We build vertical loading axes for a large machine-tool manufacturer, which reopens our prices every year.
We need an AC servo motor with a built-in holding brake, to run on the drive that we already use.

1. Supply 8,000 motors a year.
2. Aim for a works cost of 160 US dollars, with a way to take 3 % off each year.
3. Give 1.3 kW: 8.34 N m continuously at 1,500 rpm, 24.84 N m at peaks, and up to 3,000 rpm.
4. Run on our 220 V three-phase drive, which gives 8.6 A continuously and 38 A at peaks.
5. Fit our mount: 130 mm square flange, 110 h7 pilot 4 mm high, four M8 bolts on a 145 mm circle.
6. Fit our couplings: 22 h6 shaft, 55 mm long from the pilot's face, with a key 8 mm wide and 7 mm high and an M6 thread in its end.
7. Carry 686 N across the shaft, 16 mm from its tip, and 196 N along it. The bearings must last 20,000 hours at 1,500 rpm under these loads.
8. Hold 14 N m at standstill whenever power is lost, throughout the brake's life. Release on 24 V, which may drop to 22 V, with at most 1.2 A.
9. Report absolute position at 17 bits, and keep counting turns on the battery in our cable when the power is off.
10. Stay within 190 mm behind the mounting face, and within 125 mm of the shaft's axis on the connector side, without the cable's plug.
11. Weigh no more than 9 kg, because the motor travels with the axis.
12. Meet IP67 against coolant, in air up to 40 °C.
13. Take our cables: a power plug of MIL-DTL-5015 shell size 18 with a 1 1/8-18 thread, four large and two small contacts; and a ten-pin encoder plug with a thread 14.6 mm across.

**Design reasoning**

**What the brief asks of the motor**

Lengths count rearward from the mounting face. Three cases size the parts: 24.84 N m through the shaft, 686 N at its outer end, and 14 N m held by a worn brake. Heat at 8.34 N m decides the winding.

**Torque within 190 mm**

1. *Direct drive.* A 3:1 reducer would allow a smaller motor, but that motor would have to turn at 9,000 rpm to give 3,000, and the gears would add play. The rotor therefore sits on the output shaft.

2. *A wide, short rotor.* The stator bore is 77 mm and the stack 43 mm long. Torque follows bore squared times length, so a slimmer 55 mm bore would need 43 × (77/55)² = 84 mm of stack. The motor would then reach 210 mm behind the flange instead of 169, over the limit.

3. *Ten poles, twelve teeth, one coil on each tooth.* The stator layers are full rings. Twelve separate segments would be easier to wind, but would have to be joined and trued, which works against the price. The ring costs a 3 mm lane in each slot for the winding needle. Each coil has 84 turns of 0.75 mm wire, with two coils in series and two branches a phase. I estimate 62 V between lines at 1,000 rpm, so 186 V at 3,000, below the drive's 220 V.

4. *Less cogging from one die.* Twelve teeth and ten poles cog every 6°. The rotor's two packs stand 3° apart, which is half of that. The flats lie 1.5° off the driving tab, so turning the second pack over gives the stagger with the same lamination.

5. *Heat goes out through the housing.* The copper loses 3 × 8.6² × 0.47 ohm = 104 W cold, and more when warm. Each wire carries 4.3 A, or 9.7 A/mm², which is high. Epoxy therefore fills the slots and surrounds the coil ends, and the stack is shrunk into the housing with 0.1 mm of interference.

6. *A stack that cannot turn when hot.* Aluminium grows away from steel by about 0.1 mm on 120 mm over 76 K, so the shrink fit alone would let go. Retaining compound fills the joint, and a 4 mm dowel in a keyway backs it: 24.84 N m at 60 mm is 414 N, or 33 MPa in shear.

**Shaft and bearings**

7. *A 6205 in front.* The 22 mm shaft must pass through it, so the bore is 25 mm. With 686 N acting 56 mm ahead of it and the bearings 108 mm apart, it carries 686 × 164/108 = 1,042 N. When the 196 N pulls forward, it adds to a rear wave washer's 90 N and raises the equivalent load to about 1,110 N. At 14 kN capacity that gives about 22,000 hours at 1,500 rpm. The rear 6204 carries 356 N and floats against this washer, so the shaft can grow.

8. *A front bearing clamped from outside.* The rotor hides the bearing once it is in. A steel retainer therefore rides in on the shaft, and four M4 screws draw it tight from the pilot's face, each on a bonded seal. At 73 mm it passes the stator bore with 2 mm to spare all round.

9. *C45 shaft.* Bending is worst in the groove at the coupling's stop: 686 N × 38 mm on a 21.4 mm root gives 27 MPa. Tripled for the notch, and with 13 MPa of torsion at peaks, it stays under half of C45's fatigue strength of some 250 MPa.

**A brake that holds when worn**

10. *Springs close it, a coil opens it.* Six springs of 107 N press a disc between two steel faces at a mean radius of 42.4 mm. With friction down to 0.3 and the gap worn from 0.15 to 0.33 mm, it still holds 2 × 620 N × 0.3 × 0.0424 m = 15.8 N m. A single face would give half of that and fail.

11. *The brake lies ahead of the rear bearing.* Behind it, the brake would need a second casting and another sealed joint. Here one casting carries brake, bearing and encoder, and the bearing's hub reaches 9 mm into the magnet. The price decides this.

12. *A sintered hub.* Splines, bore and keyway come from the press together, which the price also favours over cutting them.

**Position and connections**

13. *A magnet on the shaft's end faces a sensor chip across 1.2 mm.* A steel cup keeps the brake's field away. The board is also to count turns on the cable's battery, with a circuit that is still to be designed.

14. *Leads that cannot chafe.* A ring board joins the coils, and three leads rise from it through a window to the power receptacle. Resin holds them up to the power box. The earth lead has its own screw on a bare seat. The brake plugs in under a small cover.

**Making**

- Housing: A356, gravity die cast, because the 12 mm flange would tend to be porous from a pressure die. The core has 2° of draft and 1 mm of machining stock. Bearing seat, stator bore and spigot seat are turned in one set-up.
- Brake housing: A380, pressure die cast with 1.5° on the drum, then turned and milled.
- Cap, cover, bobbin and encoder carrier: moulded in glass-filled PBT. Tooth insulators: PPS, beside the hot coils.
- Laminations: 86 layers make 688,000 a year of each kind, which pays for progressive dies.
- Shaft: turned, milled, hardened under the seal and ground.
- Brake armature and fixed plate: blanked and ground, because the armature's thickness and the flatness of both decide the air gap.
- Bought: bearings, seals, magnets, spring washers and circlips, connectors, screws.

**Assembly and service**

1. Line, wind and pot the stator, and solder the ring board on.
2. Press the dowel in, heat the bare housing to 150 °C and lower the stator in. Let it cool, then pot the rear ends and leads.
3. Build the rotor with retainer and both bearings, and guide it in between centres, so that the magnets cannot snatch at the teeth.
4. Tighten the retainer from the front and press the shaft seal in.
5. Slide the brake on to its splines in open view and plug it in.
6. Push the brake housing on with the brake released, then fit its screws, their plugs and the small cover.
7. Fit the encoder and cap, then the earth lead and power receptacle.

For service, cap, encoder and brake come off from the rear. The front bearing needs the rotor out.

**Check against the brief**

1. 8,000 a year: dies and moulds suit the repeated parts; whether needle winding keeps up with 96,000 coils a year has to be worked out.
2. Works cost: not costed. The yearly 3 %: missed. Ring laminations, the single rear casting and the sintered hub serve the cost. They count only once, so the parts list has to be priced before dies and moulds are ordered, and further savings found for each year, 160 × 0.03 = 4.80 dollars in the first.
3. Torque and speed: to be tested. At about 1 N m/A, 8.34 N m needs some 8.3 A of the drive's 8.6. If that is a cold figure, magnets at 100 °C lose some 9 % and raise it to 9.1 A, so the turns must be set for hot magnets. The peak needs 0.65 N m/A at 38 A, which leaves a third for saturation.
4. Drive: 186 V at 3,000 rpm is an estimate, to be tested. The winding's own voltage drop comes on top and has to be worked out with the turns.
5. Mount: met, 130 mm flange, 110 h7 pilot 4 mm high, four 9 mm holes on 145 mm.
6. Shaft: met, 22 h6 with an 8 × 7 mm key and M6. It reaches 55 mm from the pilot's face, of which a coupling can use 54 mm, up to the stop.
7. Loads: met by calculation, 27 MPa. Life: not assured. 22,000 hours is only a tenth to spare, and when the shaft points down the rotor's 2.3 kg add to the pull and leave about 20,000. The 6205 must therefore be a make rated at 14.8 kN, which gives about 24,000.
8. Holding: met by calculation, 15.8 N m worn at a friction of 0.3; that friction is to be tested. Throughout the brake's life: missed until the machine's control tests the brake, because wear beyond the 0.33 mm gap could go unnoticed. Current: met, 24 V/24 ohm = 1.0 A of 1.2 A. Release at 22 V with a hot coil: to be tested.
9. Position: missed until the board's circuit is designed. It has to give 17 bits, count turns on the cable's battery and send both in the form that the present drive reads; then it is to be tested.
10. Room: met, 169 of 190 mm behind the face and 110.2 of 125 mm from the axis.
11. Mass: estimated at 7 to 8 kg, to be weighed. Iron instead of some 1.5 kg of aluminium castings would add about 2.5 kg and break the 9 kg limit.
12. IP67 and 40 °C: to be tested. The cap's O-ring has least to spare, as it seals in a moulded bore.
13. Cables: threads met, 28.6 and 14.6 mm, and contacts, 4 + 2 and ten. Their layout and pin order must still be matched to the buyer's cable drawings. The power contacts take 41 A at peaks.

Weak spots that stay open: the housing's outside has only 0.55° of draft, little for a gravity die, so the foundry must agree to it or get more. The encoder board may reach about 100 °C, close to its plug's 105 °C, and needs a plug for 125 °C. The winding has no temperature sensor and relies on the drive's overload trip; unless the buyer can show that this protects it, a thermistor must be added. At its peak the motor can turn against the closed brake, so the drive must release it first. That last one needs more, because a brake that stays shut could lose its lining unnoticed and later drop the axis: before any motor goes on to a vertical axis, the machine's control must be set to load the closed brake with 14 N m at each start and once a shift, with the axis lowered, and to bar lifting if it slips. Whether the present drive can do this has to be settled with the buyer. The model still lacks this brake test, the encoder board's circuit and its plug for 125 °C, the 6205 rated at 14.8 kN and the further savings for each year.

design.py (build123d, millimetres) builds the pieces and their assembly, and ends with product, the parts list, where each made piece names the folder of its shop programs. Its other words: bodies: what moves as one, the first standing still; joins: how the copies of a body hold; joints: a tree, each at 0 in the pose drawn; after: joints that move first; stops: copies that meet at the end of a range; springs: their two ends; cables: drawn only; order: each copy with the way it comes from, and how far; show: about six seconds of the product at work; stands: false if it is held, hung or bolted down; mounted: what a wall, door or bench holds; in_place: wound, tied or threaded where it sits; carries: the load of its use; yearly: how many are made in a year; spec: the ratings, loads, sizes and flows of such a product; drives: what moves each axis; tools: tool points with their payload. Part 1 of 3:

FILE: design.py
"""AC servo motor with holding brake: 130 mm frame, 1.3 kW, 8.34 N m at 1500 rpm, 220 V, IP67.

Pieces are built with z along the shaft, rearward, and y toward the receptacles; lengths count from the mounting face.
"""

import functools
import math

from build123d import *


# ---------------------------------------------------------------- flange and body
FRAME = 130
FLANGE_T, FLANGE_CORNER_D = 12, 164
PILOT_D, PILOT_H = 109.98, 4  # 110 h7 of the 130 servo flange
MOUNT_PCD, MOUNT_HOLE, MOUNT_SEAT_D, MOUNT_SEAT = 145, 9, 16.5, 1  # for four M8 bolts, spot-faced for their ISO 7089 washers
BODY_END = 91
FLAT_W, WAIST_D = 78, 128.4  # the flats, and the round in the recessed corners, at the flange
EDGE_R, RECESS_R, ROOT_R = 3, 2, 1.5
BODY_DRAFT, WALL_DRAFT, CORE_DRAFT, POCKET_DRAFT = 0.55, 1.5, 2, 4
STOCK, HOUSING_STOCK = 0.5, 1  # left for machining on the pressure and on the gravity die casting
TIE_PCD, TIE_ANGLE = 135, 60  # four M5 screws, set like a pinwheel
FACE_RING_D, FACE_RECESS, FACE_POCKET, FACE_RIB_W = (51, 100), 2, 5, 12  # ribbed front face
WEB_Z, RIB_TOP, RIB_W, RIBS = 5, 15, 3.5, 8  # front wall and its inner ribs
HUB_D, END_ROOM_D = 61, 116.4  # front bearing hub, and the room for the coil ends
SPIGOT_SEAT_D, SPIGOT_L = 120.5, 5
LEAD_IN = 0.5

# ---------------------------------------------------------------- power box and receptacle (MIL-DTL-5015 shell 18, 1 1/8-18 UNEF)
BOX_Z, BOX_TOP, BOX_FOOT_W, BOX_DRAFT, BOX_R, BOX_ROOT_R = 67.5, 86, 38.4, 4, 5.5, 1
BOX_ROOM_W, BOX_ROOM_DIAGONAL, BOX_FLOOR, WINDOW_FROM = 28, 30.6, 68, 69.5
POWER_W, POWER_T, POWER_PITCH, POWER_THREAD_D, POWER_L = 35, 3.4, 27, 28.6, 20
POWER_TAIL_D, POWER_TAIL, CUP_L = 25, 6, 4
POWER_PINS = {"A": (-7.5, 1), "B": (0, 1), "C": (7.5, 1), "D": (0, -6.5), "1": (-2.5, 9), "2": (2.5, 9)}  # across, rearward; the brake's cups are 5.5 clear of the phases'
PHASE_SLEEVE, BRAKE_SLEEVE = (4.5, 3.3, 6), (3.2, 2.2, 6)  # outside, bore, length; over the soldered cups
PHASE_D, BRAKE_LEAD_D, SIGNAL_LEAD_D = 2.4, 1.3, 0.8  # ETFE wire of 2 and 0.35 mm2 for 600 V, and of 0.14 mm2
GASKET_T, SQUEEZE = 1, 0.2
POWER_SEAT = BOX_TOP + GASKET_T * (1 - SQUEEZE)
EARTH_X, EARTH_LUG_T, EARTH_SEAT_W, EARTH_SEAT_R = -6.5, 0.8, 22.4, 4  # the lug's seat is milled and kept free of paint
EARTH_Z = BOX_Z + POWER_PINS["D"][1]

# ---------------------------------------------------------------- brake housing and junction cover
PLATE_END, PLATE_INSET = 97.5, 0.5
DRUM_D, DRUM_RIM, DRUM_END = 126.4, 128.3, 129.5
FLUTE_D = 12
DRUM_BORE, DRUM_FLOOR = 114.6, 125
SPIGOT_PLAY = 0.07  # both faces are turned to IT8
CORD, CORD_GROOVE_W, CORD_GROOVE_DEPTH = 1.5, 2, 1.2  # O-rings in turned bores
CAP_CORD, CAP_GROOVE_W, CAP_GROOVE_DEPTH = 2.5, 3.15, 1.85  # squeezed 26 %, and 13 % with the moulded cap off centre and at its largest
BODY_RING_Z, CAP_RING_Z, CREEP_RING_Z = 88.6, 132, 123  # the last keeps the floating bearing from creeping round
REAR_HUB_Z, REAR_HUB_D = 112, 55.8
REAR_FACE, REAR_HOLE_D = 135, 22
SEAT_RIB_W, SEAT_BOSS_D = 7, 13  # four ribs under the brake, each with a boss
PLUG_D, PLUG_FLOOR, PLUG_L = 8.5, 123.5, 3  # sunk brake screws under rubber plugs
PAD_W, PAD_TOP, PAD_END, PAD_WINDOW_D = 26, 65, 124.3, 19
COVER_Z, COVER_W, COVER_H, COVER_SEAT, COVER_ARM, COVER_PITCH, COVER_R = 111.2, 26.6, 7.2, 4.2, 11.4, 19.2, 2.5
COVER_BEVEL_W, COVER_BEVEL_H = 3.4, 1.4
COVER_Y = PAD_TOP + GASKET_T * (1 - SQUEEZE)

# ---------------------------------------------------------------- encoder cap and receptacle
FOOT_D, FOOT_END = 80, 141
CAP_D, CAP_KNEE, CAP_END_D, CAP_END, CAP_END_R = 64, 150, 60.6, 169, 2.5
CAP_BORE, CAP_WALL, CAP_PLAY, CAP_PCD = 59.5, 2.3, 0.25, 72
TURRET_W, TURRET_TOP, TURRET_R, TURRET_ARM = 24.4, 46.3, 2.5, 11.6
TURRET_Z = CAP_END - TURRET_W / 2
SIGNAL_W, SIGNAL_T, SIGNAL_PITCH, SIGNAL_THREAD_D, SIGNAL_L = 24, 1.6, 18, 14.6, 6.4
SIGNAL_TAIL_D, SIGNAL_TAIL = 12.5, 6
SIGNAL_PINS = {1: (-2.4, -2.4), 2: (0, -2.4), 3: (2.4, -2.4), 4: (-3.6, 0), 5: (-1.2, 0), 6: (1.2, 0), 7: (3.6, 0), 8: (-2.4, 2.4), 9: (0, 2.4), 10: (2.4, 2.4)}
SIGNAL_SEAT = TURRET_TOP + GASKET_T * (1 - SQUEEZE)
PLASTIC_DRAFT = 1
NAMEPLATE_L, NAMEPLATE_W, NAMEPLATE_T, NAMEPLATE_Z, NAMEPLATE_CUT = 37, 20, 0.2, 48.5, 3.5

# ---------------------------------------------------------------- stator
TEETH, LAYERS, SHEET = 12, 86, 0.5
STACK_Z, STACK_L = 28, LAYERS * SHEET
STACK_END = STACK_Z + STACK_L
STATOR_D, SHRINK_FIT, STATOR_BORE = 120, 0.1, 77
# The stack slides into the hot housing with its keyway on a dowel; retaining compound holds it and carries its heat when the warm housing loses its grip
LOCK_Z, LOCK_D, LOCK_L, LOCK_FIT = 65.5, 4, 10, 0.02
LOCK_KEYWAY_W, LOCK_FLOOR = 4.1, 57.6
TOOTH_W, SHOE, YOKE, SLOT_BACK, SLOT_MOUTH, SLOT_R = 11, 40, 53, 54.5, 3, 0.5  # the slot lies between SHOE and YOKE, along the tooth
PEGS, PEG_D, PEG_L, PEG_HOLE = (41.4, 55.2), 2, 2.5, 2.1
LINER_T, LINER_R, LINER_PROUD, LINER_LIP = 0.25, 0.3, 2, 9.1
WEDGE_FROM = 6.9  # from the tooth's middle: the wedge laps both lips of the liner and shuts the slot
SADDLE_H, SADDLE_R = 3.5, 1.5
INNER_CHEEK, OUTER_CHEEK = (1.2, 16, 7.5), (1.5, 24, 11)  # thick, wide, high
PIN_AT, PIN_D, PIN_L, PIN_FOOT, PIN_CHAMFER, PIN_BOSS_D, PIN_BOSS_H = (54.7, 8.5), 1.2, 9, 4.5, 0.2, 3.4, 7.6
PIN_PLAY = 0.1  # the pins are set in epoxy
POTTING_BORE, FRONT_POTTING_D, FRONT_POTTING_H, REAR_POTTING_H, POTTING_NECK = 77.4, 115.4, 12, 14.3, 2
# 84 turns a coil, two coils in series, two branches a phase: 62 V between lines at 1000 rpm, 1.0 N m an ampere; beside the needle's lane there is room for 95
TURNS, WIRE_D, NEEDLE_GAP = 84, 0.75, 3
RING_D, RING_BORE, BOARD_T = 117, 80, 1.6
RING_Z = STACK_END + OUTER_CHEEK[2]
NOTCH_X, NOTCH_Y, RING_NOTCH = 3.3, 55.4, 3.4  # passes the brake's leads
TERMINAL_R, TERMINAL_ANGLES, TERMINAL_HOLE, PIN_HOLE = 55.9, {"U": 105, "V": 92.5, "W": 75}, 2.2, 1.6
LEAD_LEAN = {"U": 48, "V": 0, "W": -48}  # the leads bend from the ring toward the window

# ---------------------------------------------------------------- shaft and rotor
SHAFT_D, SHAFT_L = 21.99, 55  # 22 h6, measured from the pilot's face
SHAFT_TIP = -PILOT_H - SHAFT_L
KEY_W, KEY_H, KEY_L, KEY_SUNK, KEYWAY_L, KEY_HOLE_AT = 8, 7, 32, 4, 36.5, 8  # DIN 6885 form B
KEYWAY_W, KEY_EDGE = KEY_W - 0.05, 0.3  # P9
KEY_ANGLE = 110  # where the key stands, about the shaft
STOP_Z, STOP_D = -5, 24.2  # the square shoulder that a hub is drawn against
SEAL_D, SEAL_OD, SEAL_W, SEAL_Z, SEAL_TRACK_D, SEAL_RAMP = 25, 40, 7, -3.5, 24.95, 1.2
FRONT_BEARING, FRONT_Z = (25, 52, 15), 5.5  # 6205
REAR_BEARING, REAR_Z = (20, 47, 14), 114  # 6204
FRONT_END, REAR_END = FRONT_Z + FRONT_BEARING[2], REAR_Z + REAR_BEARING[2]
BEARING_FIT, FLOAT_PLAY = 0.01, 0.02  # k5 on the shaft; the rear outer ring slides
CLIP_T, CLIP_GROOVE, CLIP_SLOT = 1.2, 23.9, 1.3  # DIN 471 for 25
WAVE_OD, WAVE_ID, WAVE_T, WAVE_HIGH = 46.6, 39.2, 0.6, 2.2  # 3.9 high when free, 90 N as fitted
RETAINER_D, RETAINER_BORE, RETAINER_T, RETAINER_PCD, RETAINER_BOSS_D = 73, 45, 3, 62, 9.5
RETAINER_SINK_D, RETAINER_SINK_Z = 8.5, -0.5  # its four screws come from the front, sunk in the face's ribs on bonded seals
BONDED_ID, BONDED_WEB, BONDED_OD, BONDED_T, BONDED_LIP = 4.5, 5.4, 7, 1, 0.15
HUB_END = FRONT_END - 0.15  # the outer ring stands proud, so that the retainer clamps it
SHOULDER_D, COLLAR_D, COLLAR_W, NECK_D = 31, 36, 3, 28
CORE_BORE, CORE_FIT, TAB_W, TAB_H = 32, 0.035, 4, 1.5  # the tab carries the torque
POLES, POLE_FLAT, STAGGER = 10, 33.5, 3  # the rear row of magnets is turned by half a cogging period
MAGNET_W, MAGNET_T, MAGNET_EDGE, MAGNET_L, MAGNET_RIB = 18, 4, 1.4, STACK_L / 2 - 0.1, 0.8
BAND_T, BALANCE_D, BALANCE_T, BALANCE_BORE = 0.3, 74, 2.5, CORE_BORE - 0.06  # the brass rings stay tight when hot
STUB_D, SHAFT_END = 9.98, 136

# ---------------------------------------------------------------- brake
# Six springs of 107 N on two faces at a mean radius of 42.4 mm hold 21.7 N m with the lining's friction of 0.4, and 16 N m down to 0.3
# At 22 V and 130 C the coil pulls 1340 N over the new gap and 760 N over twice that: it releases until the lining has worn the gap to 0.33
BRAKE_D, BRAKE_BORE, BRAKE_Z, BRAKE_L, BRAKE_PCD, BRAKE_FLAT = 111, 56, 100.5, 20.5, 101.5, 51  # the leads run over the flat of body, armature and plate
BRAKE_SEAT = BRAKE_Z + BRAKE_L
GROOVE_D, GROOVE_DEPTH, LEAD_HOLE = (69, 92), 16, 4
BOBBIN_WALL, BOBBIN_L, BOBBIN_PLAY = 1, 15.6, 0.2
SPRINGS, SPRING_D, SPRING_WIRE, SPRING_COILS, SPRING_FREE, SPRING_POCKET_D, SPRING_POCKET = 6, 7.5, 1.3, 6, 18.4, 7.8, 13
AIR_GAP, ARMATURE_T, DISC_T, PLATE_T = 0.15, 4.8, 5, 3.8  # armature and plate are ground and the disc is faced, so the gap holds to 0.03
SPACER_D, SPACER_L, SPACER_ANGLE, SPACER_PLAY = 7, AIR_GAP + ARMATURE_T + DISC_T, 30, 0.3
SPACER_SINK_D, SPACER_SINK = 8, 4.2  # for the heads of the plate's screws
DISC_Z = BRAKE_Z - SPACER_L
DISC_FLOAT = 0.5  # the spacers keep the disc so near the axis, which the splines' lead-ins take up
DISC_D, LINING_BORE, DISC_RELIEF, PLATE_BORE = BRAKE_PCD - SPACER_D - 2 * DISC_FLOAT, 76, 0.5, 74
SPLINES, SPLINE_ROOT_D, SPLINE_TIP_D, SPLINE_W, SPLINE_PLAY, SPLINE_LEAD, SPLINE_LAND = 12, 48, 53, 6, 0.15, 1.2, 0.2
HUB_Z, HUB_L, SPLINE_L, HUB_BOSS_D, HUB_BORE, HUB_SEAT_D, HUB_KEY_L, HUB_KEYWAY = 88.5, 20, 10, 38, 25, 24.97, 18, 3.3
JUNCTION_W, JUNCTION_L, JUNCTION_H, JUNCTION_WALL, JUNCTION_FLOOR = 8, 10, 4.4, 0.8, 1.2  # under the junction cover, mated from above

# ---------------------------------------------------------------- encoder
HOLDER_D, HOLDER_BORE, HOLDER_GRIP, HOLDER_FLOOR, HOLDER_ROOM = 14, 10, 5, 1.5, 2.5
SENSE_MAGNET_D, SENSE_MAGNET_T = 8, 2.5
SENSE_MAGNET_Z = SHAFT_END + HOLDER_FLOOR + HOLDER_ROOM
SHIELD_BORE, SHIELD_T, SHIELD_H, SHIELD_R = 47, 0.8, 15, 2.4
CARRIER_D, CARRIER_H, CARRIER_WALL, CARRIER_PILOT_L, POST_D = 42, 9, 1.8, 3.3, 6.6
ENCODER_D, ENCODER_PCD, ENCODER_ANGLE = 44, 34, 30
DOWEL_D, DOWEL_HOLE, DOWEL_ANGLES = 1.5, 1.7, (0, 190)
ENCODER_Z = REAR_FACE + SHIELD_T + CARRIER_H
SOCKET_Y, SOCKET_PITCH, SOCKET_WAYS, SOCKET_H, PLUG_H = 13, 1.25, 7, 4.2, 7.2

# ---------------------------------------------------------------- threads: pitch, clearance hole; tapped holes: size, thread depth, drill depth
PITCH = {2.5: 0.45, 3: 0.5, 4: 0.7, 5: 0.8, 6: 1}
CLEAR = {2.5: 2.9, 3: 3.4, 4: 4.5, 5: 5.5}
TIE_TAP, POWER_TAP, CAP_TAP, COVER_TAP = (5, 14, 16.5), (3, 7, 9), (3, 5.6, 7), (2.5, 6.1, 7)
BRAKE_TAP, TIP_TAP, STUB_TAP = (4, 9, 11.5), (6, 20, 24), (3, 8, 10)
TURRET_PILOT = (2, 16)  # for thread-forming screws of 2.5; they also core out the turret's corners

UP = (Align.CENTER, Align.CENTER, Align.MIN)
DOWN = (Align.CENTER, Align.CENTER, Align.MAX)
FLIP = Rot(180, 0, 0)
RISE, FALL, AFT, FORE = (0, 1, 0), (0, -1, 0), (0, 0, 1), (0, 0, -1)


# ================================================================ helpers
def tan(degrees):
    return math.tan(math.radians(degrees))


def polar(radius, degrees):
    return radius * math.cos(math.radians(degrees)), radius * math.sin(math.radians(degrees))


def circle_of(pcd, count, first):
    return [polar(pcd / 2, first + k * 360 / count) for k in range(count)]


def square_of(pitch):
    return [(a * pitch / 2, b * pitch / 2) for a, b in ((1, 1), (-1, 1), (-1, -1), (1, -1))]


def level(z):
    return Plane.XY.offset(z)


def deck(y, z, x=0):
    """A plane that faces the receptacles' side; its second axis points forward."""
    return Plane((x, y, z), x_dir=(1, 0, 0), z_dir=(0, 1, 0))


def section(points):
    """Half a section for revolving: (radius, z), or (radius, z, corner radius)."""
    with BuildSketch(Plane.XZ) as half:
        with BuildLine():
            Polyline(*[p[:2] for p in points], close=True)
        make_face()
        for r, z, radius in [p for p in points if len(p) == 3]:
            fillet(half.vertices().sort_by_distance((r, z, 0))[0], radius)
    return half.sketch


def tapped(size, thread, drilled):
    """A blind tapped hole below z = 0."""
    core = (size - PITCH[size]) / 2
    with BuildPart() as hole:
        revolve(section([(0, 0), (size / 2, 0), (size / 2, -thread), (core, -thread), (core, -drilled), (0, -drilled - core / tan(59))]), Axis.Z)
    return hole.part


def body_outline(plane, inset=0):
    """Four flats with the corners recessed between them."""
    with BuildSketch(plane) as outline:
        Rectangle(FRAME - 2 * inset, FLAT_W - 2 * inset)
        Rectangle(FLAT_W - 2 * inset, FRAME - 2 * inset)
        Circle(WAIST_D / 2 - inset)
        corners = outline.vertices().group_by(lambda v: round(math.hypot(v.X, v.Y)))
        fillet(corners[-1], EDGE_R - inset)
        fillet([outline.vertices().sort_by_distance(v)[0] for v in corners[0]], RECESS_R + inset)
    return outline.sketch


def flange_outline():
    with BuildSketch(level(FLANGE_T)) as outline:
        Rectangle(FRAME, FRAME)
        Circle(FLANGE_CORNER_D / 2, mode=Mode.INTERSECT)
        fillet(outline.vertices(), 2 * EDGE_R)
    return outline.sketch


def sectors(plane, inner_d, outer_d, rib_w, ribs, first, corner):
    """The pockets that radial ribs leave of a ring."""
    with BuildSketch(plane) as pockets:
        Circle(outer_d / 2)
        Circle(inner_d / 2, mode=Mode.SUBTRACT)
        with PolarLocations(0, ribs, first):
            Rectangle(outer_d, rib_w, align=(Align.MIN, Align.CENTER), mode=Mode.SUBTRACT)
        fillet([v for v in pockets.vertices() if abs(v.Y) > 1e-6], corner)
    return pockets.sketch


# ================================================================ housing
SEAT_FROM = BODY_END - SPIGOT_L - 1
SEAL_STOP_D, BEARING_STOP_D, END_ROOM_Z = 36, 45, RIB_TOP + 0.5
RETAINER_SCREWS = circle_of(RETAINER_PCD, 4, 45)
CAST_CORE_Z = SEAL_Z + SEAL_W - HOUSING_STOCK  # the seal's bore is cast shut, to feed the hub
# Turned contours, (radius, z), in the order in which the tool runs
HOUSING_PILOT = [(SEAL_OD / 2, -PILOT_H), (PILOT_D / 2 - LEAD_IN, -PILOT_H), (PILOT_D / 2, -PILOT_H + LEAD_IN), (PILOT_D / 2, 0), (FLANGE_CORNER_D / 2 + 1, 0)]
HOUSING_SEAL_BORE = [(SEAL_OD / 2 + 0.3, -PILOT_H), (SEAL_OD / 2, -PILOT_H + 0.8), (SEAL_OD / 2, SEAL_Z + SEAL_W), (SEAL_STOP_D / 2 - 1, SEAL_Z + SEAL_W)]
HOUSING_STATOR_BORE = [(SPIGOT_SEAT_D / 2 + 0.4, BODY_END), (SPIGOT_SEAT_D / 2, BODY_END - 1), (SPIGOT_SEAT_D / 2, SEAT_FROM), (STATOR_D / 2, SEAT_FROM - 1), (STATOR_D / 2, STACK_Z), (END_ROOM_D / 2 - 2.5, STACK_Z)]
HOUSING_BEARING_BORE = [(RETAINER_PCD / 2 + RETAINER_BOSS_D / 2 + 1, HUB_END), (FRONT_BEARING[1] / 2 + LEAD_IN, HUB_END), (FRONT_BEARING[1] / 2, HUB_END - LEAD_IN), (FRONT_BEARING[1] / 2, FRONT_Z),
                        (BEARING_STOP_D / 2, FRONT_Z), (BEARING_STOP_D / 2, FRONT_Z - 0.5), (SEAL_STOP_D / 2, FRONT_Z - 0.5), (SEAL_STOP_D / 2, CAST_CORE_Z - 0.5)]


@functools.cache
def housing_room():
    """The inside as cast."""
    stock = HOUSING_STOCK
    mouth, hub, seat, stop, wall = BODY_END + stock, FRONT_END + stock, FRONT_BEARING[1] / 2 - stock, SEAL_STOP_D / 2 - stock, STATOR_D / 2 - stock
    with BuildPart() as room:
        revolve(section([(0, CAST_CORE_Z), (stop - 0.4, CAST_CORE_Z, 1.5), (stop, FRONT_Z + stock), (seat - 0.6, FRONT_Z + stock, 1.5), (seat, hub), (HUB_D / 2, hub),
                         (HUB_D / 2 + 0.7, WEB_Z, 2), (wall - (mouth - WEB_Z) * tan(CORE_DRAFT), WEB_Z, 2), (wall, mouth), (0, mouth)]), Axis.Z)
    return room.part


def power_well():
    """The inside of the power box; ahead of the leads' window it has a floor for the earth screw and the stator's dowel."""
    top = BOX_TOP + HOUSING_STOCK
    with BuildPart() as well:
        with BuildSketch(deck(top, BOX_Z)) as mouth:
            Rectangle(BOX_ROOM_W, BOX_ROOM_W)
            Rectangle(BOX_ROOM_DIAGONAL, BOX_ROOM_DIAGONAL, rotation=45, mode=Mode.INTERSECT)
            fillet(mouth.vertices(), 3)
        extrude(amount=STATOR_D / 2 - 5 - top, taper=CORE_DRAFT)
        with BuildSketch(deck(BOX_FLOOR + HOUSING_STOCK, WINDOW_FROM)):
            Rectangle(BOX_FOOT_W, BOX_FOOT_W, align=(Align.CENTER, Align.MIN))
        extrude(amount=-15, taper=-POCKET_DRAFT, mode=Mode.SUBTRACT)
    return well.part


@functools.cache
def housing_casting():
    stock = HOUSING_STOCK
    front = -PILOT_H - stock
    with BuildPart() as casting:
        # body, blended into the flange
        extrude(body_outline(level(FLANGE_T)), BODY_END + stock - FLANGE_T, taper=BODY_DRAFT)
        with Locations((0, 0, FLANGE_T)):
            Cylinder(FLANGE_CORNER_D, FLANGE_T, align=DOWN)
        fillet(casting.faces().filter_by(Plane.XY).sort_by(Axis.Z)[1].inner_wires()[0].edges(), ROOT_R)
        extrude(flange_outline(), BODY_END, taper=BODY_DRAFT, mode=Mode.INTERSECT)
        extrude(flange_outline(), -FLANGE_T - stock, taper=BODY_DRAFT)
        # pilot, with the ribbed recess in its face
        with BuildSketch(level(-stock)):
            Circle(PILOT_D / 2 + stock + 0.1)
        extrude(amount=-PILOT_H, taper=WALL_DRAFT)
        inner, outer, floor = FACE_RING_D[0] / 2, FACE_RING_D[1] / 2, FACE_RECESS - PILOT_H
        revolve(section([(inner - 0.6, front), (inner - 0.4, floor), (outer + 0.4, floor), (outer + 0.6, front)]), Axis.Z, mode=Mode.SUBTRACT)
        extrude(sectors(level(floor), *FACE_RING_D, FACE_RIB_W, 4, 45, 2), FACE_POCKET - FACE_RECESS, taper=2 * POCKET_DRAFT, mode=Mode.SUBTRACT)
        # power box
        with BuildSketch(deck(FRAME / 2 - 2, BOX_Z)):
            RectangleRounded(BOX_FOOT_W, BOX_FOOT_W, BOX_R)
        extrude(amount=BOX_TOP + stock - FRAME / 2 + 2, taper=BOX_DRAFT)
        flat = casting.faces().sort_by_distance((0, FRAME / 2, FLANGE_T + 10))[0]
        fillet(flat.inner_wires()[0].edges(), BOX_ROOT_R)
        add(housing_room(), mode=Mode.SUBTRACT)
        add(power_well(), mode=Mode.SUBTRACT)
        # ribs and screw bosses round the front bearing
        with BuildSketch(level(WEB_Z)):
            with PolarLocations(HUB_D / 2 - 1, RIBS):
                Rectangle((END_ROOM_D - HUB_D) / 2 + 2, RIB_W, align=(Align.MIN, Align.CENTER))
        extrude(amount=RIB_TOP - WEB_Z, taper=POCKET_DRAFT - 1)
        with BuildSketch(level(WEB_Z)):
            with Locations(*circle_of(RETAINER_PCD + 1, 4, 45)):
                Circle(RETAINER_BOSS_D / 2 + 0.5)
        extrude(amount=FRONT_END + stock - WEB_Z, taper=POCKET_DRAFT - 1)
    return casting.part


def make_housing():
    with BuildPart() as housing:
        add(housing_casting())
        reach = FLANGE_CORNER_D / 2 + 1
        revolve(section([(0, -PILOT_H), *HOUSING_PILOT[1:], (reach, -2 * PILOT_H), (0, -2 * PILOT_H)]), Axis.Z, mode=Mode.SUBTRACT)
        revolve(section([(0, -PILOT_H), *HOUSING_SEAL_BORE[:-1], (0, SEAL_Z + SEAL_W)]), Axis.Z, mode=Mode.SUBTRACT)
        revolve(section([(0, BODY_END + 2), (reach, BODY_END + 2), (reach, BODY_END), *HOUSING_STATOR_BORE[:-1], (0, STACK_Z)]), Axis.Z, mode=Mode.SUBTRACT)
        with Locations((0, 0, END_ROOM_Z)):
            add(tube(END_ROOM_D, END_ROOM_D - 10, STACK_Z - END_ROOM_Z), mode=Mode.SUBTRACT)
        revolve(section([(0, FRONT_END + 2), (HOUSING_BEARING_BORE[0][0], FRONT_END + 2), *HOUSING_BEARING_BORE, (0, HOUSING_BEARING_BORE[-1][1])]), Axis.Z, mode=Mode.SUBTRACT)
        with Locations(*circle_of(MOUNT_PCD, 4, 45)):
            Cylinder(MOUNT_HOLE / 2, FLANGE_T, align=UP, mode=Mode.SUBTRACT)
            with Locations((0, 0, FLANGE_T - MOUNT_SEAT)):
                Cylinder(MOUNT_SEAT_D / 2, 2 * ROOT_R, align=UP, mode=Mode.SUBTRACT)
        with Locations(level(BODY_END)), Locations(*circle_of(TIE_PCD, 4, TIE_ANGLE)):
            add(tapped(*TIE_TAP), mode=Mode.SUBTRACT)
        with Locations(level(RETAINER_SINK_Z)), Locations(*RETAINER_SCREWS):
            Cylinder(CLEAR[4] / 2, FRONT_END - RETAINER_SINK_Z, align=UP, mode=Mode.SUBTRACT)
            Cylinder(RETAINER_SINK_D / 2, PILOT_H, align=DOWN, mode=Mode.SUBTRACT)
        with Locations(deck(BOX_TOP, BOX_Z)):
            Box(BOX_FOOT_W, BOX_FOOT_W, 2, align=UP, mode=Mode.SUBTRACT)
            with Locations(*square_of(POWER_PITCH)):
                add(tapped(*POWER_TAP), mode=Mode.SUBTRACT)
        with BuildSketch(deck(BOX_FLOOR, BOX_Z)):
            RectangleRounded(EARTH_SEAT_W, EARTH_SEAT_W, EARTH_SEAT_R)
        extrude(amount=2 * HOUSING_STOCK, mode=Mode.SUBTRACT)
        with Locations(deck(BOX_FLOOR, EARTH_Z, EARTH_X)):
            Cylinder(2, 10, align=DOWN, mode=Mode.SUBTRACT)  # M4, earth
        with Locations(deck(BOX_FLOOR, LOCK_Z)):
            Cylinder((LOCK_D - LOCK_FIT) / 2, LOCK_L, align=DOWN, mode=Mode.SUBTRACT)
    return housing.part


def make_bearing_retainer():
    with BuildPart() as retainer:
        with BuildSketch():
            Circle(RETAINER_D / 2)
            Circle(RETAINER_BORE / 2, mode=Mode.SUBTRACT)
            with Locations(*RETAINER_SCREWS):
                Circle(2, mode=Mode.SUBTRACT)  # M4
        extrude(amount=RETAINER_T)
    return retainer.part


NAMEPLATE_OUTLINE = [(-NAMEPLATE_L / 2, -NAMEPLATE_W / 2), (NAMEPLATE_L / 2 - NAMEPLATE_CUT, -NAMEPLATE_W / 2), (NAMEPLATE_L / 2, NAMEPLATE_CUT - NAMEPLATE_W / 2), (NAMEPLATE_L / 2, NAMEPLATE_W / 2), (-NAMEPLATE_L / 2, NAMEPLATE_W / 2)]


def make_nameplate():
    with BuildPart() as plate:
        with BuildSketch():
            Polygon(*NAMEPLATE_OUTLINE, align=None)
        extrude(amount=NAMEPLATE_T)
    return plate.part


# ================================================================ brake housing
SPIGOT_R, CAP_SPIGOT_R, REAR_SEAT_R = (SPIGOT_SEAT_D - SPIGOT_PLAY) / 2, (CAP_BORE - CAP_PLAY) / 2, (REAR_BEARING[1] + FLOAT_PLAY) / 2
BODY_GROOVE_R, CAP_GROOVE_R = SPIGOT_SEAT_D / 2 - CORD_GROOVE_DEPTH, CAP_BORE / 2 - CAP_GROOVE_DEPTH
CREEP_GROOVE_R = REAR_BEARING[1] / 2 + CORD_GROOVE_DEPTH + 0.05
SPIGOT_Z, WAVE_SEAT = BODY_END - SPIGOT_L, REAR_END + WAVE_HIGH
DRUM_SPIGOT = [(DRUM_BORE / 2 - 1, SPIGOT_Z), (SPIGOT_R - LEAD_IN, SPIGOT_Z), (SPIGOT_R, SPIGOT_Z + LEAD_IN), (SPIGOT_R, BODY_END), (FLANGE_CORNER_D / 2 - 5, BODY_END)]
DRUM_BEARING_BORE = [(REAR_HUB_D / 2 + 1, REAR_HUB_Z), (REAR_SEAT_R + 1, REAR_HUB_Z), (REAR_SEAT_R, REAR_HUB_Z + 1), (REAR_SEAT_R, WAVE_SEAT), (REAR_HOLE_D / 2, WAVE_SEAT), (REAR_HOLE_D / 2, REAR_FACE + 1)]
DRUM_CAP_SEAT = [(REAR_HOLE_D / 2 - 1, REAR_FACE), (CAP_SPIGOT_R - LEAD_IN, REAR_FACE), (CAP_SPIGOT_R, REAR_FACE - LEAD_IN), (CAP_SPIGOT_R, DRUM_END), (FOOT_D / 2 + 2, DRUM_END)]


@functools.cache
def drum_room():
    """The inside as cast."""
    mouth, hub, end = SPIGOT_Z - STOCK, REAR_HUB_Z - STOCK, REAR_FACE + STOCK
    with BuildPart() as room:
        revolve(section([(0, mouth), (DRUM_BORE / 2, mouth), (DRUM_BORE / 2 - 1.1, DRUM_FLOOR, 1.5), (REAR_HUB_D / 2 + 0.9, DRUM_FLOOR, 1.5), (REAR_HUB_D / 2 + 0.3, hub), (REAR_SEAT_R - 0.3, hub),
                         (REAR_SEAT_R - 1, WAVE_SEAT - STOCK, 0.8), (REAR_HOLE_D / 2 - 0.3, WAVE_SEAT - STOCK), (REAR_HOLE_D / 2 - 0.7, end), (0, end)]), Axis.Z)
    return room.part


@functools.cache
def brake_housing_casting():
    rim = DRUM_D / 2 - (DRUM_RIM - PLATE_END) * tan(WALL_DRAFT)
    with BuildPart() as casting:
        # drum with the cap's spigot, and its flutes for the screws' key
        revolve(section([(0, PLATE_END), (DRUM_D / 2, PLATE_END), (rim, DRUM_RIM, 1), (FOOT_D / 2 + 1.5, DRUM_END - 0.1), (FOOT_D / 2 + 1, DRUM_END + STOCK), (CAP_SPIGOT_R + 0.6, DRUM_END + STOCK),
                         (CAP_SPIGOT_R + 0.4, REAR_FACE + STOCK), (0, REAR_FACE + STOCK)]), Axis.Z)
        with Locations(level(PLATE_END)), Locations(*circle_of(TIE_PCD, 4, TIE_ANGLE), *circle_of(TIE_PCD, 4, 90 - TIE_ANGLE)):
            Cone(FLUTE_D / 2, FLUTE_D / 2 + 0.8, DRUM_END - PLATE_END, align=UP, mode=Mode.SUBTRACT)
        # rear plate and spigot
        extrude(body_outline(level(PLATE_END), PLATE_INSET), BODY_END - STOCK - PLATE_END, taper=WALL_DRAFT)
        with BuildSketch(level(BODY_END - STOCK)):
            Circle(SPIGOT_R + 0.6)
        extrude(amount=-SPIGOT_L, taper=2)
        # pad of the junction cover
        with BuildPart() as pad:
            with BuildSketch(level(PLATE_END)):
                with Locations((0, PAD_TOP + STOCK + 0.3)):
                    Rectangle(PAD_W + 0.4, 10, align=(Align.CENTER, Align.MAX))
            extrude(amount=PAD_END - PLATE_END, taper=1)
            fillet(pad.faces().sort_by(Axis.Z)[-1].edges().filter_by(Axis.Y), COVER_R)
        add(drum_room(), mode=Mode.SUBTRACT)
        with BuildSketch(deck(PAD_TOP + 1, COVER_Z)):
            Circle(PAD_WINDOW_D / 2)
        extrude(amount=-12, taper=POCKET_DRAFT, mode=Mode.SUBTRACT)
        # ribs under the brake, their bosses cored from outside for its screws
        with BuildSketch(level(DRUM_FLOOR)):
            with PolarLocations(REAR_HUB_D / 2 - 1.5, 4, 45):
                Rectangle((DRUM_BORE - REAR_HUB_D) / 2 + 2, SEAT_RIB_W, align=(Align.MIN, Align.CENTER))
        extrude(amount=BRAKE_SEAT - STOCK - DRUM_FLOOR, taper=POCKET_DRAFT + 1)
        with BuildSketch(level(DRUM_FLOOR)):
            with Locations(*circle_of(BRAKE_PCD, 4, 45)):
                Circle(SEAT_BOSS_D / 2)
        extrude(amount=BRAKE_SEAT - STOCK - DRUM_FLOOR, taper=POCKET_DRAFT + 1)
        with BuildSketch(level(DRUM_END)):
            with Locations(*circle_of(BRAKE_PCD, 4, 45)):
                Circle(PLUG_D / 2 - 0.3)
        extrude(amount=PLUG_FLOOR + STOCK - DRUM_END, taper=POCKET_DRAFT, mode=Mode.SUBTRACT)
    return casting.part


def make_brake_housing():
    with BuildPart() as drum:
        add(brake_housing_casting())
        revolve(section([*DRUM_SPIGOT, (DRUM_SPIGOT[-1][0], SPIGOT_Z - 1), (DRUM_SPIGOT[0][0], SPIGOT_Z - 1)]), Axis.Z, mode=Mode.SUBTRACT)
        revolve(section([(0, REAR_HUB_Z - 1), (DRUM_BEARING_BORE[0][0], REAR_HUB_Z - 1), *DRUM_BEARING_BORE, (0, REAR_FACE + 1)]), Axis.Z, mode=Mode.SUBTRACT)
        revolve(section([*DRUM_CAP_SEAT, (DRUM_CAP_SEAT[-1][0], REAR_FACE + 1), (DRUM_CAP_SEAT[0][0], REAR_FACE + 1)]), Axis.Z, mode=Mode.SUBTRACT)
        for z, root, width in ((BODY_RING_Z, BODY_GROOVE_R, CORD_GROOVE_W), (CAP_RING_Z, CAP_GROOVE_R, CAP_GROOVE_W)):
            with BuildSketch(level(z)):
                Circle(root + width)
                Circle(root, mode=Mode.SUBTRACT)
            extrude(amount=width / 2, both=True, mode=Mode.SUBTRACT)
        with Locations((0, 0, CREEP_RING_Z)):
            Cylinder(CREEP_GROOVE_R, CORD_GROOVE_W, mode=Mode.SUBTRACT)
        with BuildSketch(level(BRAKE_SEAT)):  # the brake's seat and pilot
            Circle(BRAKE_D / 2 + 0.5)
            Circle(REAR_HUB_D / 2, mode=Mode.SUBTRACT)
        extrude(amount=REAR_HUB_Z - 1 - BRAKE_SEAT, mode=Mode.SUBTRACT)
        with Locations(level(BODY_END)), Locations(*circle_of(TIE_PCD, 4, TIE_ANGLE)):
            Cylinder(CLEAR[5] / 2, PLATE_END - BODY_END, align=UP, mode=Mode.SUBTRACT)
        with Locations(level(DRUM_END)):
            with Locations(*circle_of(BRAKE_PCD, 4, 45)):
                CounterBoreHole(CLEAR[4] / 2, PLUG_D / 2, DRUM_END - PLUG_FLOOR, DRUM_END - BRAKE_SEAT)
            with Locations(*circle_of(CAP_PCD, 4, 45)):
                add(tapped(*CAP_TAP), mode=Mode.SUBTRACT)
        with Locations(level(REAR_FACE)), Locations(*circle_of(ENCODER_PCD, 3, ENCODER_ANGLE)):
            Cylinder(1.5, REAR_FACE - WAVE_SEAT, align=DOWN, mode=Mode.SUBTRACT)  # M3, through
        with Locations(deck(PAD_TOP, COVER_Z)):
            Box(2 * PAD_W, 2 * PAD_W, 2, align=UP, mode=Mode.SUBTRACT)
            with Locations(*square_of(COVER_PITCH)):
                add(tapped(*COVER_TAP), mode=Mode.SUBTRACT)
    return drum.part


def make_junction_cover():
    with BuildPart() as cover:
        with BuildSketch():
            RectangleRounded(COVER_W, COVER_W, COVER_R)
        extrude(amount=COVER_H, taper=PLASTIC_DRAFT)
        with BuildSketch():  # the broad bevel round its top
            foot = COVER_W + 2 * COVER_BEVEL_W * (COVER_H / COVER_BEVEL_H - 1)
            Rectangle(foot, foot)
        with BuildSketch(level(COVER_H)):
            Rectangle(COVER_W - 2 * COVER_BEVEL_W, COVER_W - 2 * COVER_BEVEL_W)
        loft(ruled=True, mode=Mode.INTERSECT)
        with BuildSketch(level(COVER_H)):  # the screws lie in recessed corners
            with Locations(*square_of(COVER_ARM + COVER_W)):
                RectangleRounded(COVER_W, COVER_W, 3.6)
        extrude(amount=COVER_SEAT - COVER_H, taper=2 * PLASTIC_DRAFT, mode=Mode.SUBTRACT)
        with BuildSketch() as hollow:
            Rectangle(COVER_W - 6, COVER_ARM - 4.5)
            Rectangle(COVER_ARM - 4.5, COVER_W - 6)
            Circle(7.2)
            fillet([v for v in hollow.vertices() if abs(v.Y) > 1e-6], 1)
        extrude(amount=COVER_H - 2.4, taper=PLASTIC_DRAFT, mode=Mode.SUBTRACT)
        with BuildSketch():
            with Locations(*square_of(COVER_PITCH)):
                Circle(CLEAR[2.5] / 2 + 0.05)
        extrude(amount=COVER_SEAT, taper=PLASTIC_DRAFT, mode=Mode.SUBTRACT)
    return cover.part


# side, corner radius, opening, screw pitch, screw hole, thickness
GASKETS = {"power": (POWER_W, 3.8, POWER_TAIL_D + 1, POWER_PITCH, CLEAR[3], GASKET_T),
           "cover": (PAD_W - 0.6, 2, PAD_WINDOW_D, COVER_PITCH, 3, GASKET_T),
           "signal": (SIGNAL_W, TURRET_R, SIGNAL_TAIL_D + 1, SIGNAL_PITCH, 3, GASKET_T)}


def gasket(side, corner, opening, pitch, hole, thickness):
    with BuildPart() as sheet:
        with BuildSketch():
            RectangleRounded(side, side, corner)
            Circle(opening / 2, mode=Mode.SUBTRACT)
            with Locations(*square_of(pitch)):
                Circle(hole / 2, mode=Mode.SUBTRACT)
        extrude(amount=thickness)
    return sheet.part


def make_power_gasket():
    return gasket(*GASKETS["power"])


def make_cover_gasket():
    return gasket(*GASKETS["cover"])


def make_signal_gasket():
    return gasket(*GASKETS["signal"])


# ================================================================ encoder cap
@functools.cache
def cap_room():
    with BuildPart() as room:
        revolve(section([(0, DRUM_END), (CAP_BORE / 2 + 0.8, DRUM_END), (CAP_BORE / 2, DRUM_END + 1.4), (CAP_BORE / 2, REAR_FACE - 1.6), (CAP_BORE / 2 - 0.02, REAR_FACE + 0.5), (CAP_BORE / 2 - 0.25, CAP_KNEE),
                         (CAP_END_D / 2 - CAP_WALL + 0.2, CAP_END - CAP_WALL, 1), (0, CAP_END - CAP_WALL)]), Axis.Z)
    return room.part


def make_encoder_cap():
    root = CAP_END_D / 2 - 7
    with BuildPart() as cap:
        revolve(section([(0, DRUM_END), (FOOT_D / 2, DRUM_END), (FOOT_D / 2 - 0.2, FOOT_END, 0.7), (CAP_D / 2, FOOT_END, 0.5), (CAP_D / 2 - 0.15, CAP_KNEE), (CAP_END_D / 2, CAP_END, CAP_END_R), (0, CAP_END)]), Axis.Z)
        # the receptacle's turret, flush with the end
        with BuildSketch(deck(root, TURRET_Z - 0.25)):
            RectangleRounded(TURRET_W + 1, TURRET_W + 0.5, TURRET_R)
        with BuildSketch(deck(TURRET_TOP, TURRET_Z)):
            RectangleRounded(TURRET_W, TURRET_W, TURRET_R)
        loft(ruled=True)
        add(cap_room(), mode=Mode.SUBTRACT)
        with BuildSketch(deck(TURRET_TOP, TURRET_Z)) as well:
            Rectangle(TURRET_W - 5.4, TURRET_ARM)
            Rectangle(TURRET_ARM, TURRET_W - 5.4)
            fillet(well.vertices(), 1.5)
        extrude(amount=root - TURRET_TOP, taper=PLASTIC_DRAFT, mode=Mode.SUBTRACT)
        with BuildSketch(deck(TURRET_TOP, TURRET_Z)):
            with Locations(*square_of(SIGNAL_PITCH)):
                Circle(TURRET_PILOT[0] / 2 + 0.04)
        extrude(amount=-TURRET_PILOT[1], taper=PLASTIC_DRAFT / 2, mode=Mode.SUBTRACT)
        # the foot is cored out between its screws
        with BuildSketch(level(DRUM_END)) as cores:
            add(sectors(Plane.XY, CAP_D + 0.4, FOOT_D - 2 * CAP_WALL, 1.6, 12, 15, 1))
            with PolarLocations(CAP_PCD / 2, 4, 45):
                Rectangle(12, 7, mode=Mode.SUBTRACT)
        extrude(amount=FOOT_END - DRUM_END - CAP_WALL - 0.2, taper=PLASTIC_DRAFT, mode=Mode.SUBTRACT)
        with BuildSketch(level(DRUM_END)):
            with Locations(*circle_of(CAP_PCD, 4, 45)):
                Circle(CLEAR[3] / 2 + 0.1)
        extrude(amount=FOOT_END - DRUM_END, taper=PLASTIC_DRAFT / 2 + 0.1, mode=Mode.SUBTRACT)
    return cap.part


# ================================================================ stator
HALF_PITCH = 180 / TEETH


def beside_tooth(along, across, side):
    """A point given along and across a tooth, in the frame of the slot next to it; side is 1 or -1."""
    c, s = polar(1, HALF_PITCH)
    return along * c + across * s, side * (across * c - along * s)


def slot_corners(inset=0):
    """A slot on the x axis, from one shoe's tip round to the other's."""
    tip = (SHOE + inset) * tan(HALF_PITCH) - SLOT_MOUTH / 2 / math.cos(math.radians(HALF_PITCH))
    flank = [(SHOE + inset, tip), (SHOE + inset, TOOTH_W / 2 + inset), (YOKE - inset, TOOTH_W / 2 + inset)]
    c, s = polar(1, HALF_PITCH)
    flank.append((YOKE - inset, (SLOT_BACK - inset - (YOKE - inset) * c) / s))
    return [*(beside_tooth(*p, 1) for p in flank), *(beside_tooth(*p, -1) for p in flank[::-1])]


def slot_shape(inset, radius):
    corners = slot_corners(inset)
    with BuildSketch() as slot:
        Polygon(*corners, align=None)
        fillet([slot.vertices().sort_by_distance((*p, 0))[0] for p in corners[1:-1]], radius)
    return slot.sketch


def make_stator_lamination():
    with BuildPart() as lamination:
        with BuildSketch():
            Circle((STATOR_D + SHRINK_FIT) / 2)
            Circle(STATOR_BORE / 2, mode=Mode.SUBTRACT)
            with PolarLocations(0, TEETH, HALF_PITCH):
                add(slot_shape(0, SLOT_R), mode=Mode.SUBTRACT)
            with PolarLocations(SHOE, TEETH, HALF_PITCH):
                Rectangle(6, SLOT_MOUTH, mode=Mode.SUBTRACT)
            for radius in PEGS:
                with PolarLocations(radius, TEETH):
                    Circle(PEG_HOLE / 2, mode=Mode.SUBTRACT)
            with Locations((0, LOCK_FLOOR)):
                RectangleRounded(LOCK_KEYWAY_W, LOCK_L, SLOT_R / 2, align=(Align.CENTER, Align.MIN), mode=Mode.SUBTRACT)
        extrude(amount=SHEET)
    return lamination.part


def make_slot_liner():
    with BuildPart() as liner:
        with BuildSketch():
            add(slot_shape(0, LINER_R + LINER_T))
            add(slot_shape(LINER_T, LINER_R), mode=Mode.SUBTRACT)
            Polygon(*(beside_tooth(along, LINER_LIP, side) for along, side in ((SHOE - 2, 1), (SHOE + 2, 1), (SHOE + 2, -1), (SHOE - 2, -1))), align=None, mode=Mode.SUBTRACT)
        extrude(amount=STACK_L + 2 * LINER_PROUD)
    return liner.part


def wedge_corners(along):
    """One face of a wedge: its edges and its ridge."""
    return [beside_tooth(along, WEDGE_FROM, 1), (along / math.cos(math.radians(HALF_PITCH)), 0), beside_tooth(along, WEDGE_FROM, -1)]


def make_slot_wedge():
    under, over = wedge_corners(SHOE + LINER_T), wedge_corners(SHOE + 2 * LINER_T)
    with BuildPart() as wedge:
        with BuildSketch() as roof:
            Polygon(*over, *under[::-1], align=None)
            for face, radius in ((under, LINER_R), (over, LINER_R + LINER_T)):
                fillet(roof.vertices().sort_by_distance((*face[1], 0))[0], radius)
        extrude(amount=STACK_L + 2 * LINER_PROUD)
    return wedge.part


def make_tooth_insulator():
    pins = [(PIN_AT[0], side * PIN_AT[1]) for side in (1, -1)]
    with BuildPart() as insulator:
        with BuildSketch(Plane.YZ.offset(SHOE - 0.5)) as saddle:
            Rectangle(TOOTH_W, SADDLE_H, align=(Align.CENTER, Align.MIN))
            fillet(saddle.vertices().group_by(Axis.Y)[-1], SADDLE_R)
        extrude(amount=YOKE - SHOE + 1)
        for (thick, wide, high), x in ((INNER_CHEEK, SHOE - INNER_CHEEK[0] / 2), (OUTER_CHEEK, YOKE + OUTER_CHEEK[0] / 2)):
            with BuildSketch():
                with Locations((x, 0)):
                    Rectangle(thick, wide)
            extrude(amount=high, taper=PLASTIC_DRAFT * 0.6)
        with BuildSketch():
            with Locations((YOKE + 1, 0)):
                Rectangle(PEGS[1] - YOKE + 0.8, 6, align=(Align.MIN, Align.CENTER))
        extrude(amount=SADDLE_H - 1, taper=PLASTIC_DRAFT)
        # the coil's ends pass through notches to the pins
        with BuildSketch(level(PIN_BOSS_H)):
            with Locations(*pins):
                Rectangle(2 * PIN_BOSS_D, PIN_BOSS_D)
        extrude(amount=OUTER_CHEEK[2] - PIN_BOSS_H, taper=-PLASTIC_DRAFT, mode=Mode.SUBTRACT)
        with BuildSketch():
            with Locations(*pins):
                Circle(PIN_BOSS_D / 2 - 0.1)
        extrude(amount=PIN_BOSS_H, taper=PLASTIC_DRAFT)
        with Locations(level(PIN_FOOT)), Locations(*pins):
            Cylinder((PIN_D + PIN_PLAY) / 2, PIN_BOSS_H - PIN_FOOT, align=UP, mode=Mode.SUBTRACT)
        with BuildSketch():
            with Locations(*[(x, 0) for x in PEGS]):
                Circle(PEG_D / 2)
        extrude(amount=-PEG_L, taper=2 * PLASTIC_DRAFT)
    return insulator.part


def make_terminal_pin():
    with BuildPart() as pin:
        Cylinder(PIN_D / 2, PIN_L, align=UP)
        chamfer(pin.edges().filter_by(GeomType.CIRCLE), PIN_CHAMFER)
    return pin.part


def make_coil():
    """The wire as wound, centred on the stack, with its start and end wrapped round the pins."""
    wide, long = TOOTH_W + 2 * LINER_T, STACK_L + 2 * SADDLE_H
    with BuildPart() as coil:
        for x in (SHOE + 2 * LINER_T, YOKE - LINER_T - 0.15):
            build = x * tan(HALF_PITCH) - NEEDLE_GAP / 2 / math.cos(math.radians(HALF_PITCH)) - wide / 2
            with BuildSketch(Plane.YZ.offset(x)):
                RectangleRounded(wide + 2 * build, long + 2 * build, SADDLE_R + build)
        loft(ruled=True)
        with BuildSketch(Plane.YZ.offset(SHOE)):
            RectangleRounded(wide, long, SADDLE_R)
        extrude(amount=YOKE - SHOE, mode=Mode.SUBTRACT)
        with BuildSketch(level(STACK_L / 2 + PIN_BOSS_H)):
            with Locations(*[(PIN_AT[0], side * PIN_AT[1]) for side in (1, -1)]):
                Rectangle(5, WIRE_D, align=(Align.MAX, Align.CENTER))
                Circle(PIN_D / 2 + WIRE_D)
                Circle(PIN_D / 2 + 0.02, mode=Mode.SUBTRACT)
        extrude(amount=WIRE_D)
    return coil.part


def potting(outline, coil):
    """The resin round the coils' ends, standing on the stack."""
    slot = Pos(0, 0, -STACK_L - LINER_PROUD) * Rot(0, 0, HALF_PITCH)
    with BuildPart() as resin:
        revolve(section(outline), Axis.Z)
        for part in (make_tooth_insulator(), Pos(0, 0, -STACK_L / 2) * coil, slot * make_slot_liner(), slot * make_slot_wedge()):
            with PolarLocations(0, TEETH):
                add(part, mode=Mode.SUBTRACT)
    return resin.solids().sort_by(SortBy.VOLUME)[-1]


def make_front_potting():
    """Poured under vacuum, up to the stack's rear end; what soaks in between the turns is left out"""
    inner, outer = POTTING_BORE / 2, FRONT_POTTING_D / 2
    with BuildPart() as resin:
        add(potting([(inner, 0), (outer, 0), (outer - 0.2, FRONT_POTTING_H, 0.5), (inner + 0.2, FRONT_POTTING_H, 0.3)], FLIP * make_coil()))
        with BuildSketch():  # it fills the needle's lanes, and so parts the phases
            with PolarLocations(SHOE + 2, TEETH, HALF_PITCH):
                Rectangle(SLOT_BACK - SHOE - 2.4, NEEDLE_GAP - 0.04, align=(Align.MIN, Align.CENTER))
        extrude(amount=-STACK_L)
    return resin.part


def phase_way(phase):
    """A phase's lead from its terminal on the ring to the middle of the window: each station is a point and the way in which the wire passes it."""
    (x, y), radius = polar(TERMINAL_R, TERMINAL_ANGLES[phase]), 3 * PHASE_D
    lean, z = LEAD_LEAN[phase], RING_Z - radius
    way = (*polar(1, 90 - lean), 0)
    stations = [((x, y, RING_Z), FORE), ((x + radius * way[0], y + radius * way[1], z), way)]
    if lean:
        x, y, _ = stations[-1][0]
        stations.append(((x + math.copysign(radius, lean) * (1 - way[1]), y + radius * abs(way[0]), z), RISE))
    return stations


def brake_way(side):
    """A brake lead from the window, through the ring's notch, to the resin's face."""
    x, radius = NOTCH_X + side * (BRAKE_LEAD_D + 0.1) / 2, math.ceil(3 * BRAKE_LEAD_D)
    return [((x, STATOR_D / 2 + POTTING_NECK + 0.5, RING_Z - 1 - radius), FALL), ((x, NOTCH_Y + radius, RING_Z - 1 - radius), FALL), ((x, NOTCH_Y, RING_Z - 1), AFT), ((x, NOTCH_Y, SPIGOT_Z), AFT)]

def make_rear_potting():
    """Poured in the housing, round a mandrel and against a bung in the window: it buries the ring, all joints and the leads up to the power box."""
    inner, outer = POTTING_BORE / 2, STATOR_D / 2
    with BuildPart() as resin:
        add(potting([(inner, 0), (outer, 0), (outer, REAR_POTTING_H), (inner + 0.2, REAR_POTTING_H, 0.3)], make_coil()))
        with BuildPart():
            add(Pos(0, 0, -STACK_END) * power_well())
            with BuildSketch():
                Circle(outer + POTTING_NECK)
                Circle(outer - 1, mode=Mode.SUBTRACT)
            extrude(amount=REAR_POTTING_H, mode=Mode.INTERSECT)
        with PolarLocations(0, TEETH), Locations(*[(PIN_AT[0], side * PIN_AT[1], PIN_FOOT) for side in (1, -1)]):
            Cylinder((PIN_D + PIN_PLAY) / 2, PIN_L, align=UP, mode=Mode.SUBTRACT)
        with Locations((0, 0, RING_Z - STACK_END)):
            add(make_connection_ring(drilled=False), mode=Mode.SUBTRACT)
        ways = [*((phase_way(phase), PHASE_D) for phase in TERMINAL_ANGLES), *((brake_way(side), BRAKE_LEAD_D) for side in (-1, 1))]
        for stations, d in ways:
            with BuildLine(mode=Mode.PRIVATE) as path:
                for (start, way), (end, onward) in zip(stations, stations[1:]):
                    Line(start, end) if way == onward else TangentArc(start, end, tangent=way)
            with BuildSketch(Plane(stations[0][0], z_dir=stations[0][1]), mode=Mode.PRIVATE) as wire:
                Circle(d / 2 + 0.1)
            add(Pos(0, 0, -STACK_END) * sweep(wire.sketch, path.line, mode=Mode.PRIVATE), mode=Mode.SUBTRACT)
    return resin.solids().sort_by(SortBy.VOLUME)[-1]


def pin_place(tooth, side):
    """Teeth count from the top; side 1 is a coil's start, -1 its end."""
    at = (Rot(0, 0, 90 + tooth * 360 / TEETH) * Pos(PIN_AT[0], side * PIN_AT[1])).position
    return at.X, at.Y


def make_connection_ring(drilled=True):
    with BuildPart() as board:
        with BuildSketch():
            Circle(RING_D / 2)
            Circle(RING_BORE / 2, mode=Mode.SUBTRACT)
            with Locations((NOTCH_X, NOTCH_Y)):
                Circle(RING_NOTCH / 2, mode=Mode.SUBTRACT)
                Rectangle(RING_NOTCH, 2 * RING_NOTCH, align=(Align.CENTER, Align.MIN), mode=Mode.SUBTRACT)
            if drilled:
                with Locations(*[pin_place(tooth, side) for tooth in range(TEETH) for side in (1, -1)]):
                    Circle(PIN_HOLE / 2, mode=Mode.SUBTRACT)
                with Locations(*[polar(TERMINAL_R, angle) for angle in TERMINAL_ANGLES.values()]):
                    Circle(TERMINAL_HOLE / 2, mode=Mode.SUBTRACT)
        extrude(amount=BOARD_T)
    return board.part


# ================================================================ shaft and rotor; their keyways lie on +x
CORE_FROM, CORE_TO = STACK_Z - BALANCE_T, STACK_END + BALANCE_T
CORE_SEAT_D, FRONT_SEAT_D, REAR_SEAT_D = CORE_BORE + CORE_FIT, FRONT_BEARING[0] + BEARING_FIT, REAR_BEARING[0] + BEARING_FIT
RELIEF_W, RELIEF = 2, 0.3  # run-outs for the grinding wheel
# (z where it starts, width, root diameter)
SHAFT_GROOVES = [(STOP_Z - 0.8, 0.8, SHAFT_D - 2 * RELIEF), (FRONT_Z - CLIP_SLOT, CLIP_SLOT, CLIP_GROOVE), (FRONT_END - RELIEF_W, RELIEF_W, FRONT_BEARING[0] - 2 * RELIEF),
                 (CORE_FROM, 0.8, CORE_BORE - 2 * RELIEF), (HUB_Z, 0.8, HUB_BORE - 2 * RELIEF), (HUB_Z + HUB_L, CLIP_SLOT, CLIP_GROOVE), (REAR_Z, RELIEF_W, REAR_BEARING[0] - 2 * RELIEF)]
TAB_SLOT_W, TAB_SLOT_DEPTH = TAB_W + 0.15, TAB_H + 0.3
TAB_SLOT_FROM, TAB_SLOT_TO = CORE_FROM + 0.2 + TAB_SLOT_W / 2, CORE_TO + 4
TIP_MOUTH, STUB_MOUTH = 7.5, 4  # 60 degree centres in both tapped ends


def shaft_contour(grind=0):
    """The front and the rear half, each from its end to the collar; grind is the stock on the ground seats."""
    out, track, front, core, hub, rear = (d / 2 + grind for d in (SHAFT_D, SEAL_TRACK_D, FRONT_SEAT_D, CORE_SEAT_D, HUB_SEAT_D, REAR_SEAT_D))
    collar, groove = CORE_FROM - COLLAR_W, FRONT_Z - CLIP_SLOT / 2
    ahead = [(SHAFT_D / 2 - LEAD_IN, SHAFT_TIP), (out, SHAFT_TIP + LEAD_IN + grind), (out, STOP_Z), (STOP_D / 2 + grind, STOP_Z), (track, STOP_Z + SEAL_RAMP), (track, groove),
             (front, groove + 0.2), (front, FRONT_END), (SHOULDER_D / 2, FRONT_END), (SHOULDER_D / 2, collar), (COLLAR_D / 2, collar), (COLLAR_D / 2, CORE_FROM)]
    behind = [(STUB_D / 2 - LEAD_IN, SHAFT_END), (STUB_D / 2, SHAFT_END - LEAD_IN), (STUB_D / 2, REAR_END + 1), (rear - 0.4, REAR_END + 1), (rear, REAR_END), (rear, REAR_Z), (hub - LEAD_IN, REAR_Z), (hub, REAR_Z - LEAD_IN),
              (hub, HUB_Z), (NECK_D / 2, HUB_Z), (NECK_D / 2, CORE_TO + 2), (core - 0.4, CORE_TO + 2), (core, CORE_TO + 0.5), (core, CORE_FROM), (COLLAR_D / 2, CORE_FROM)]
    return ahead, behind
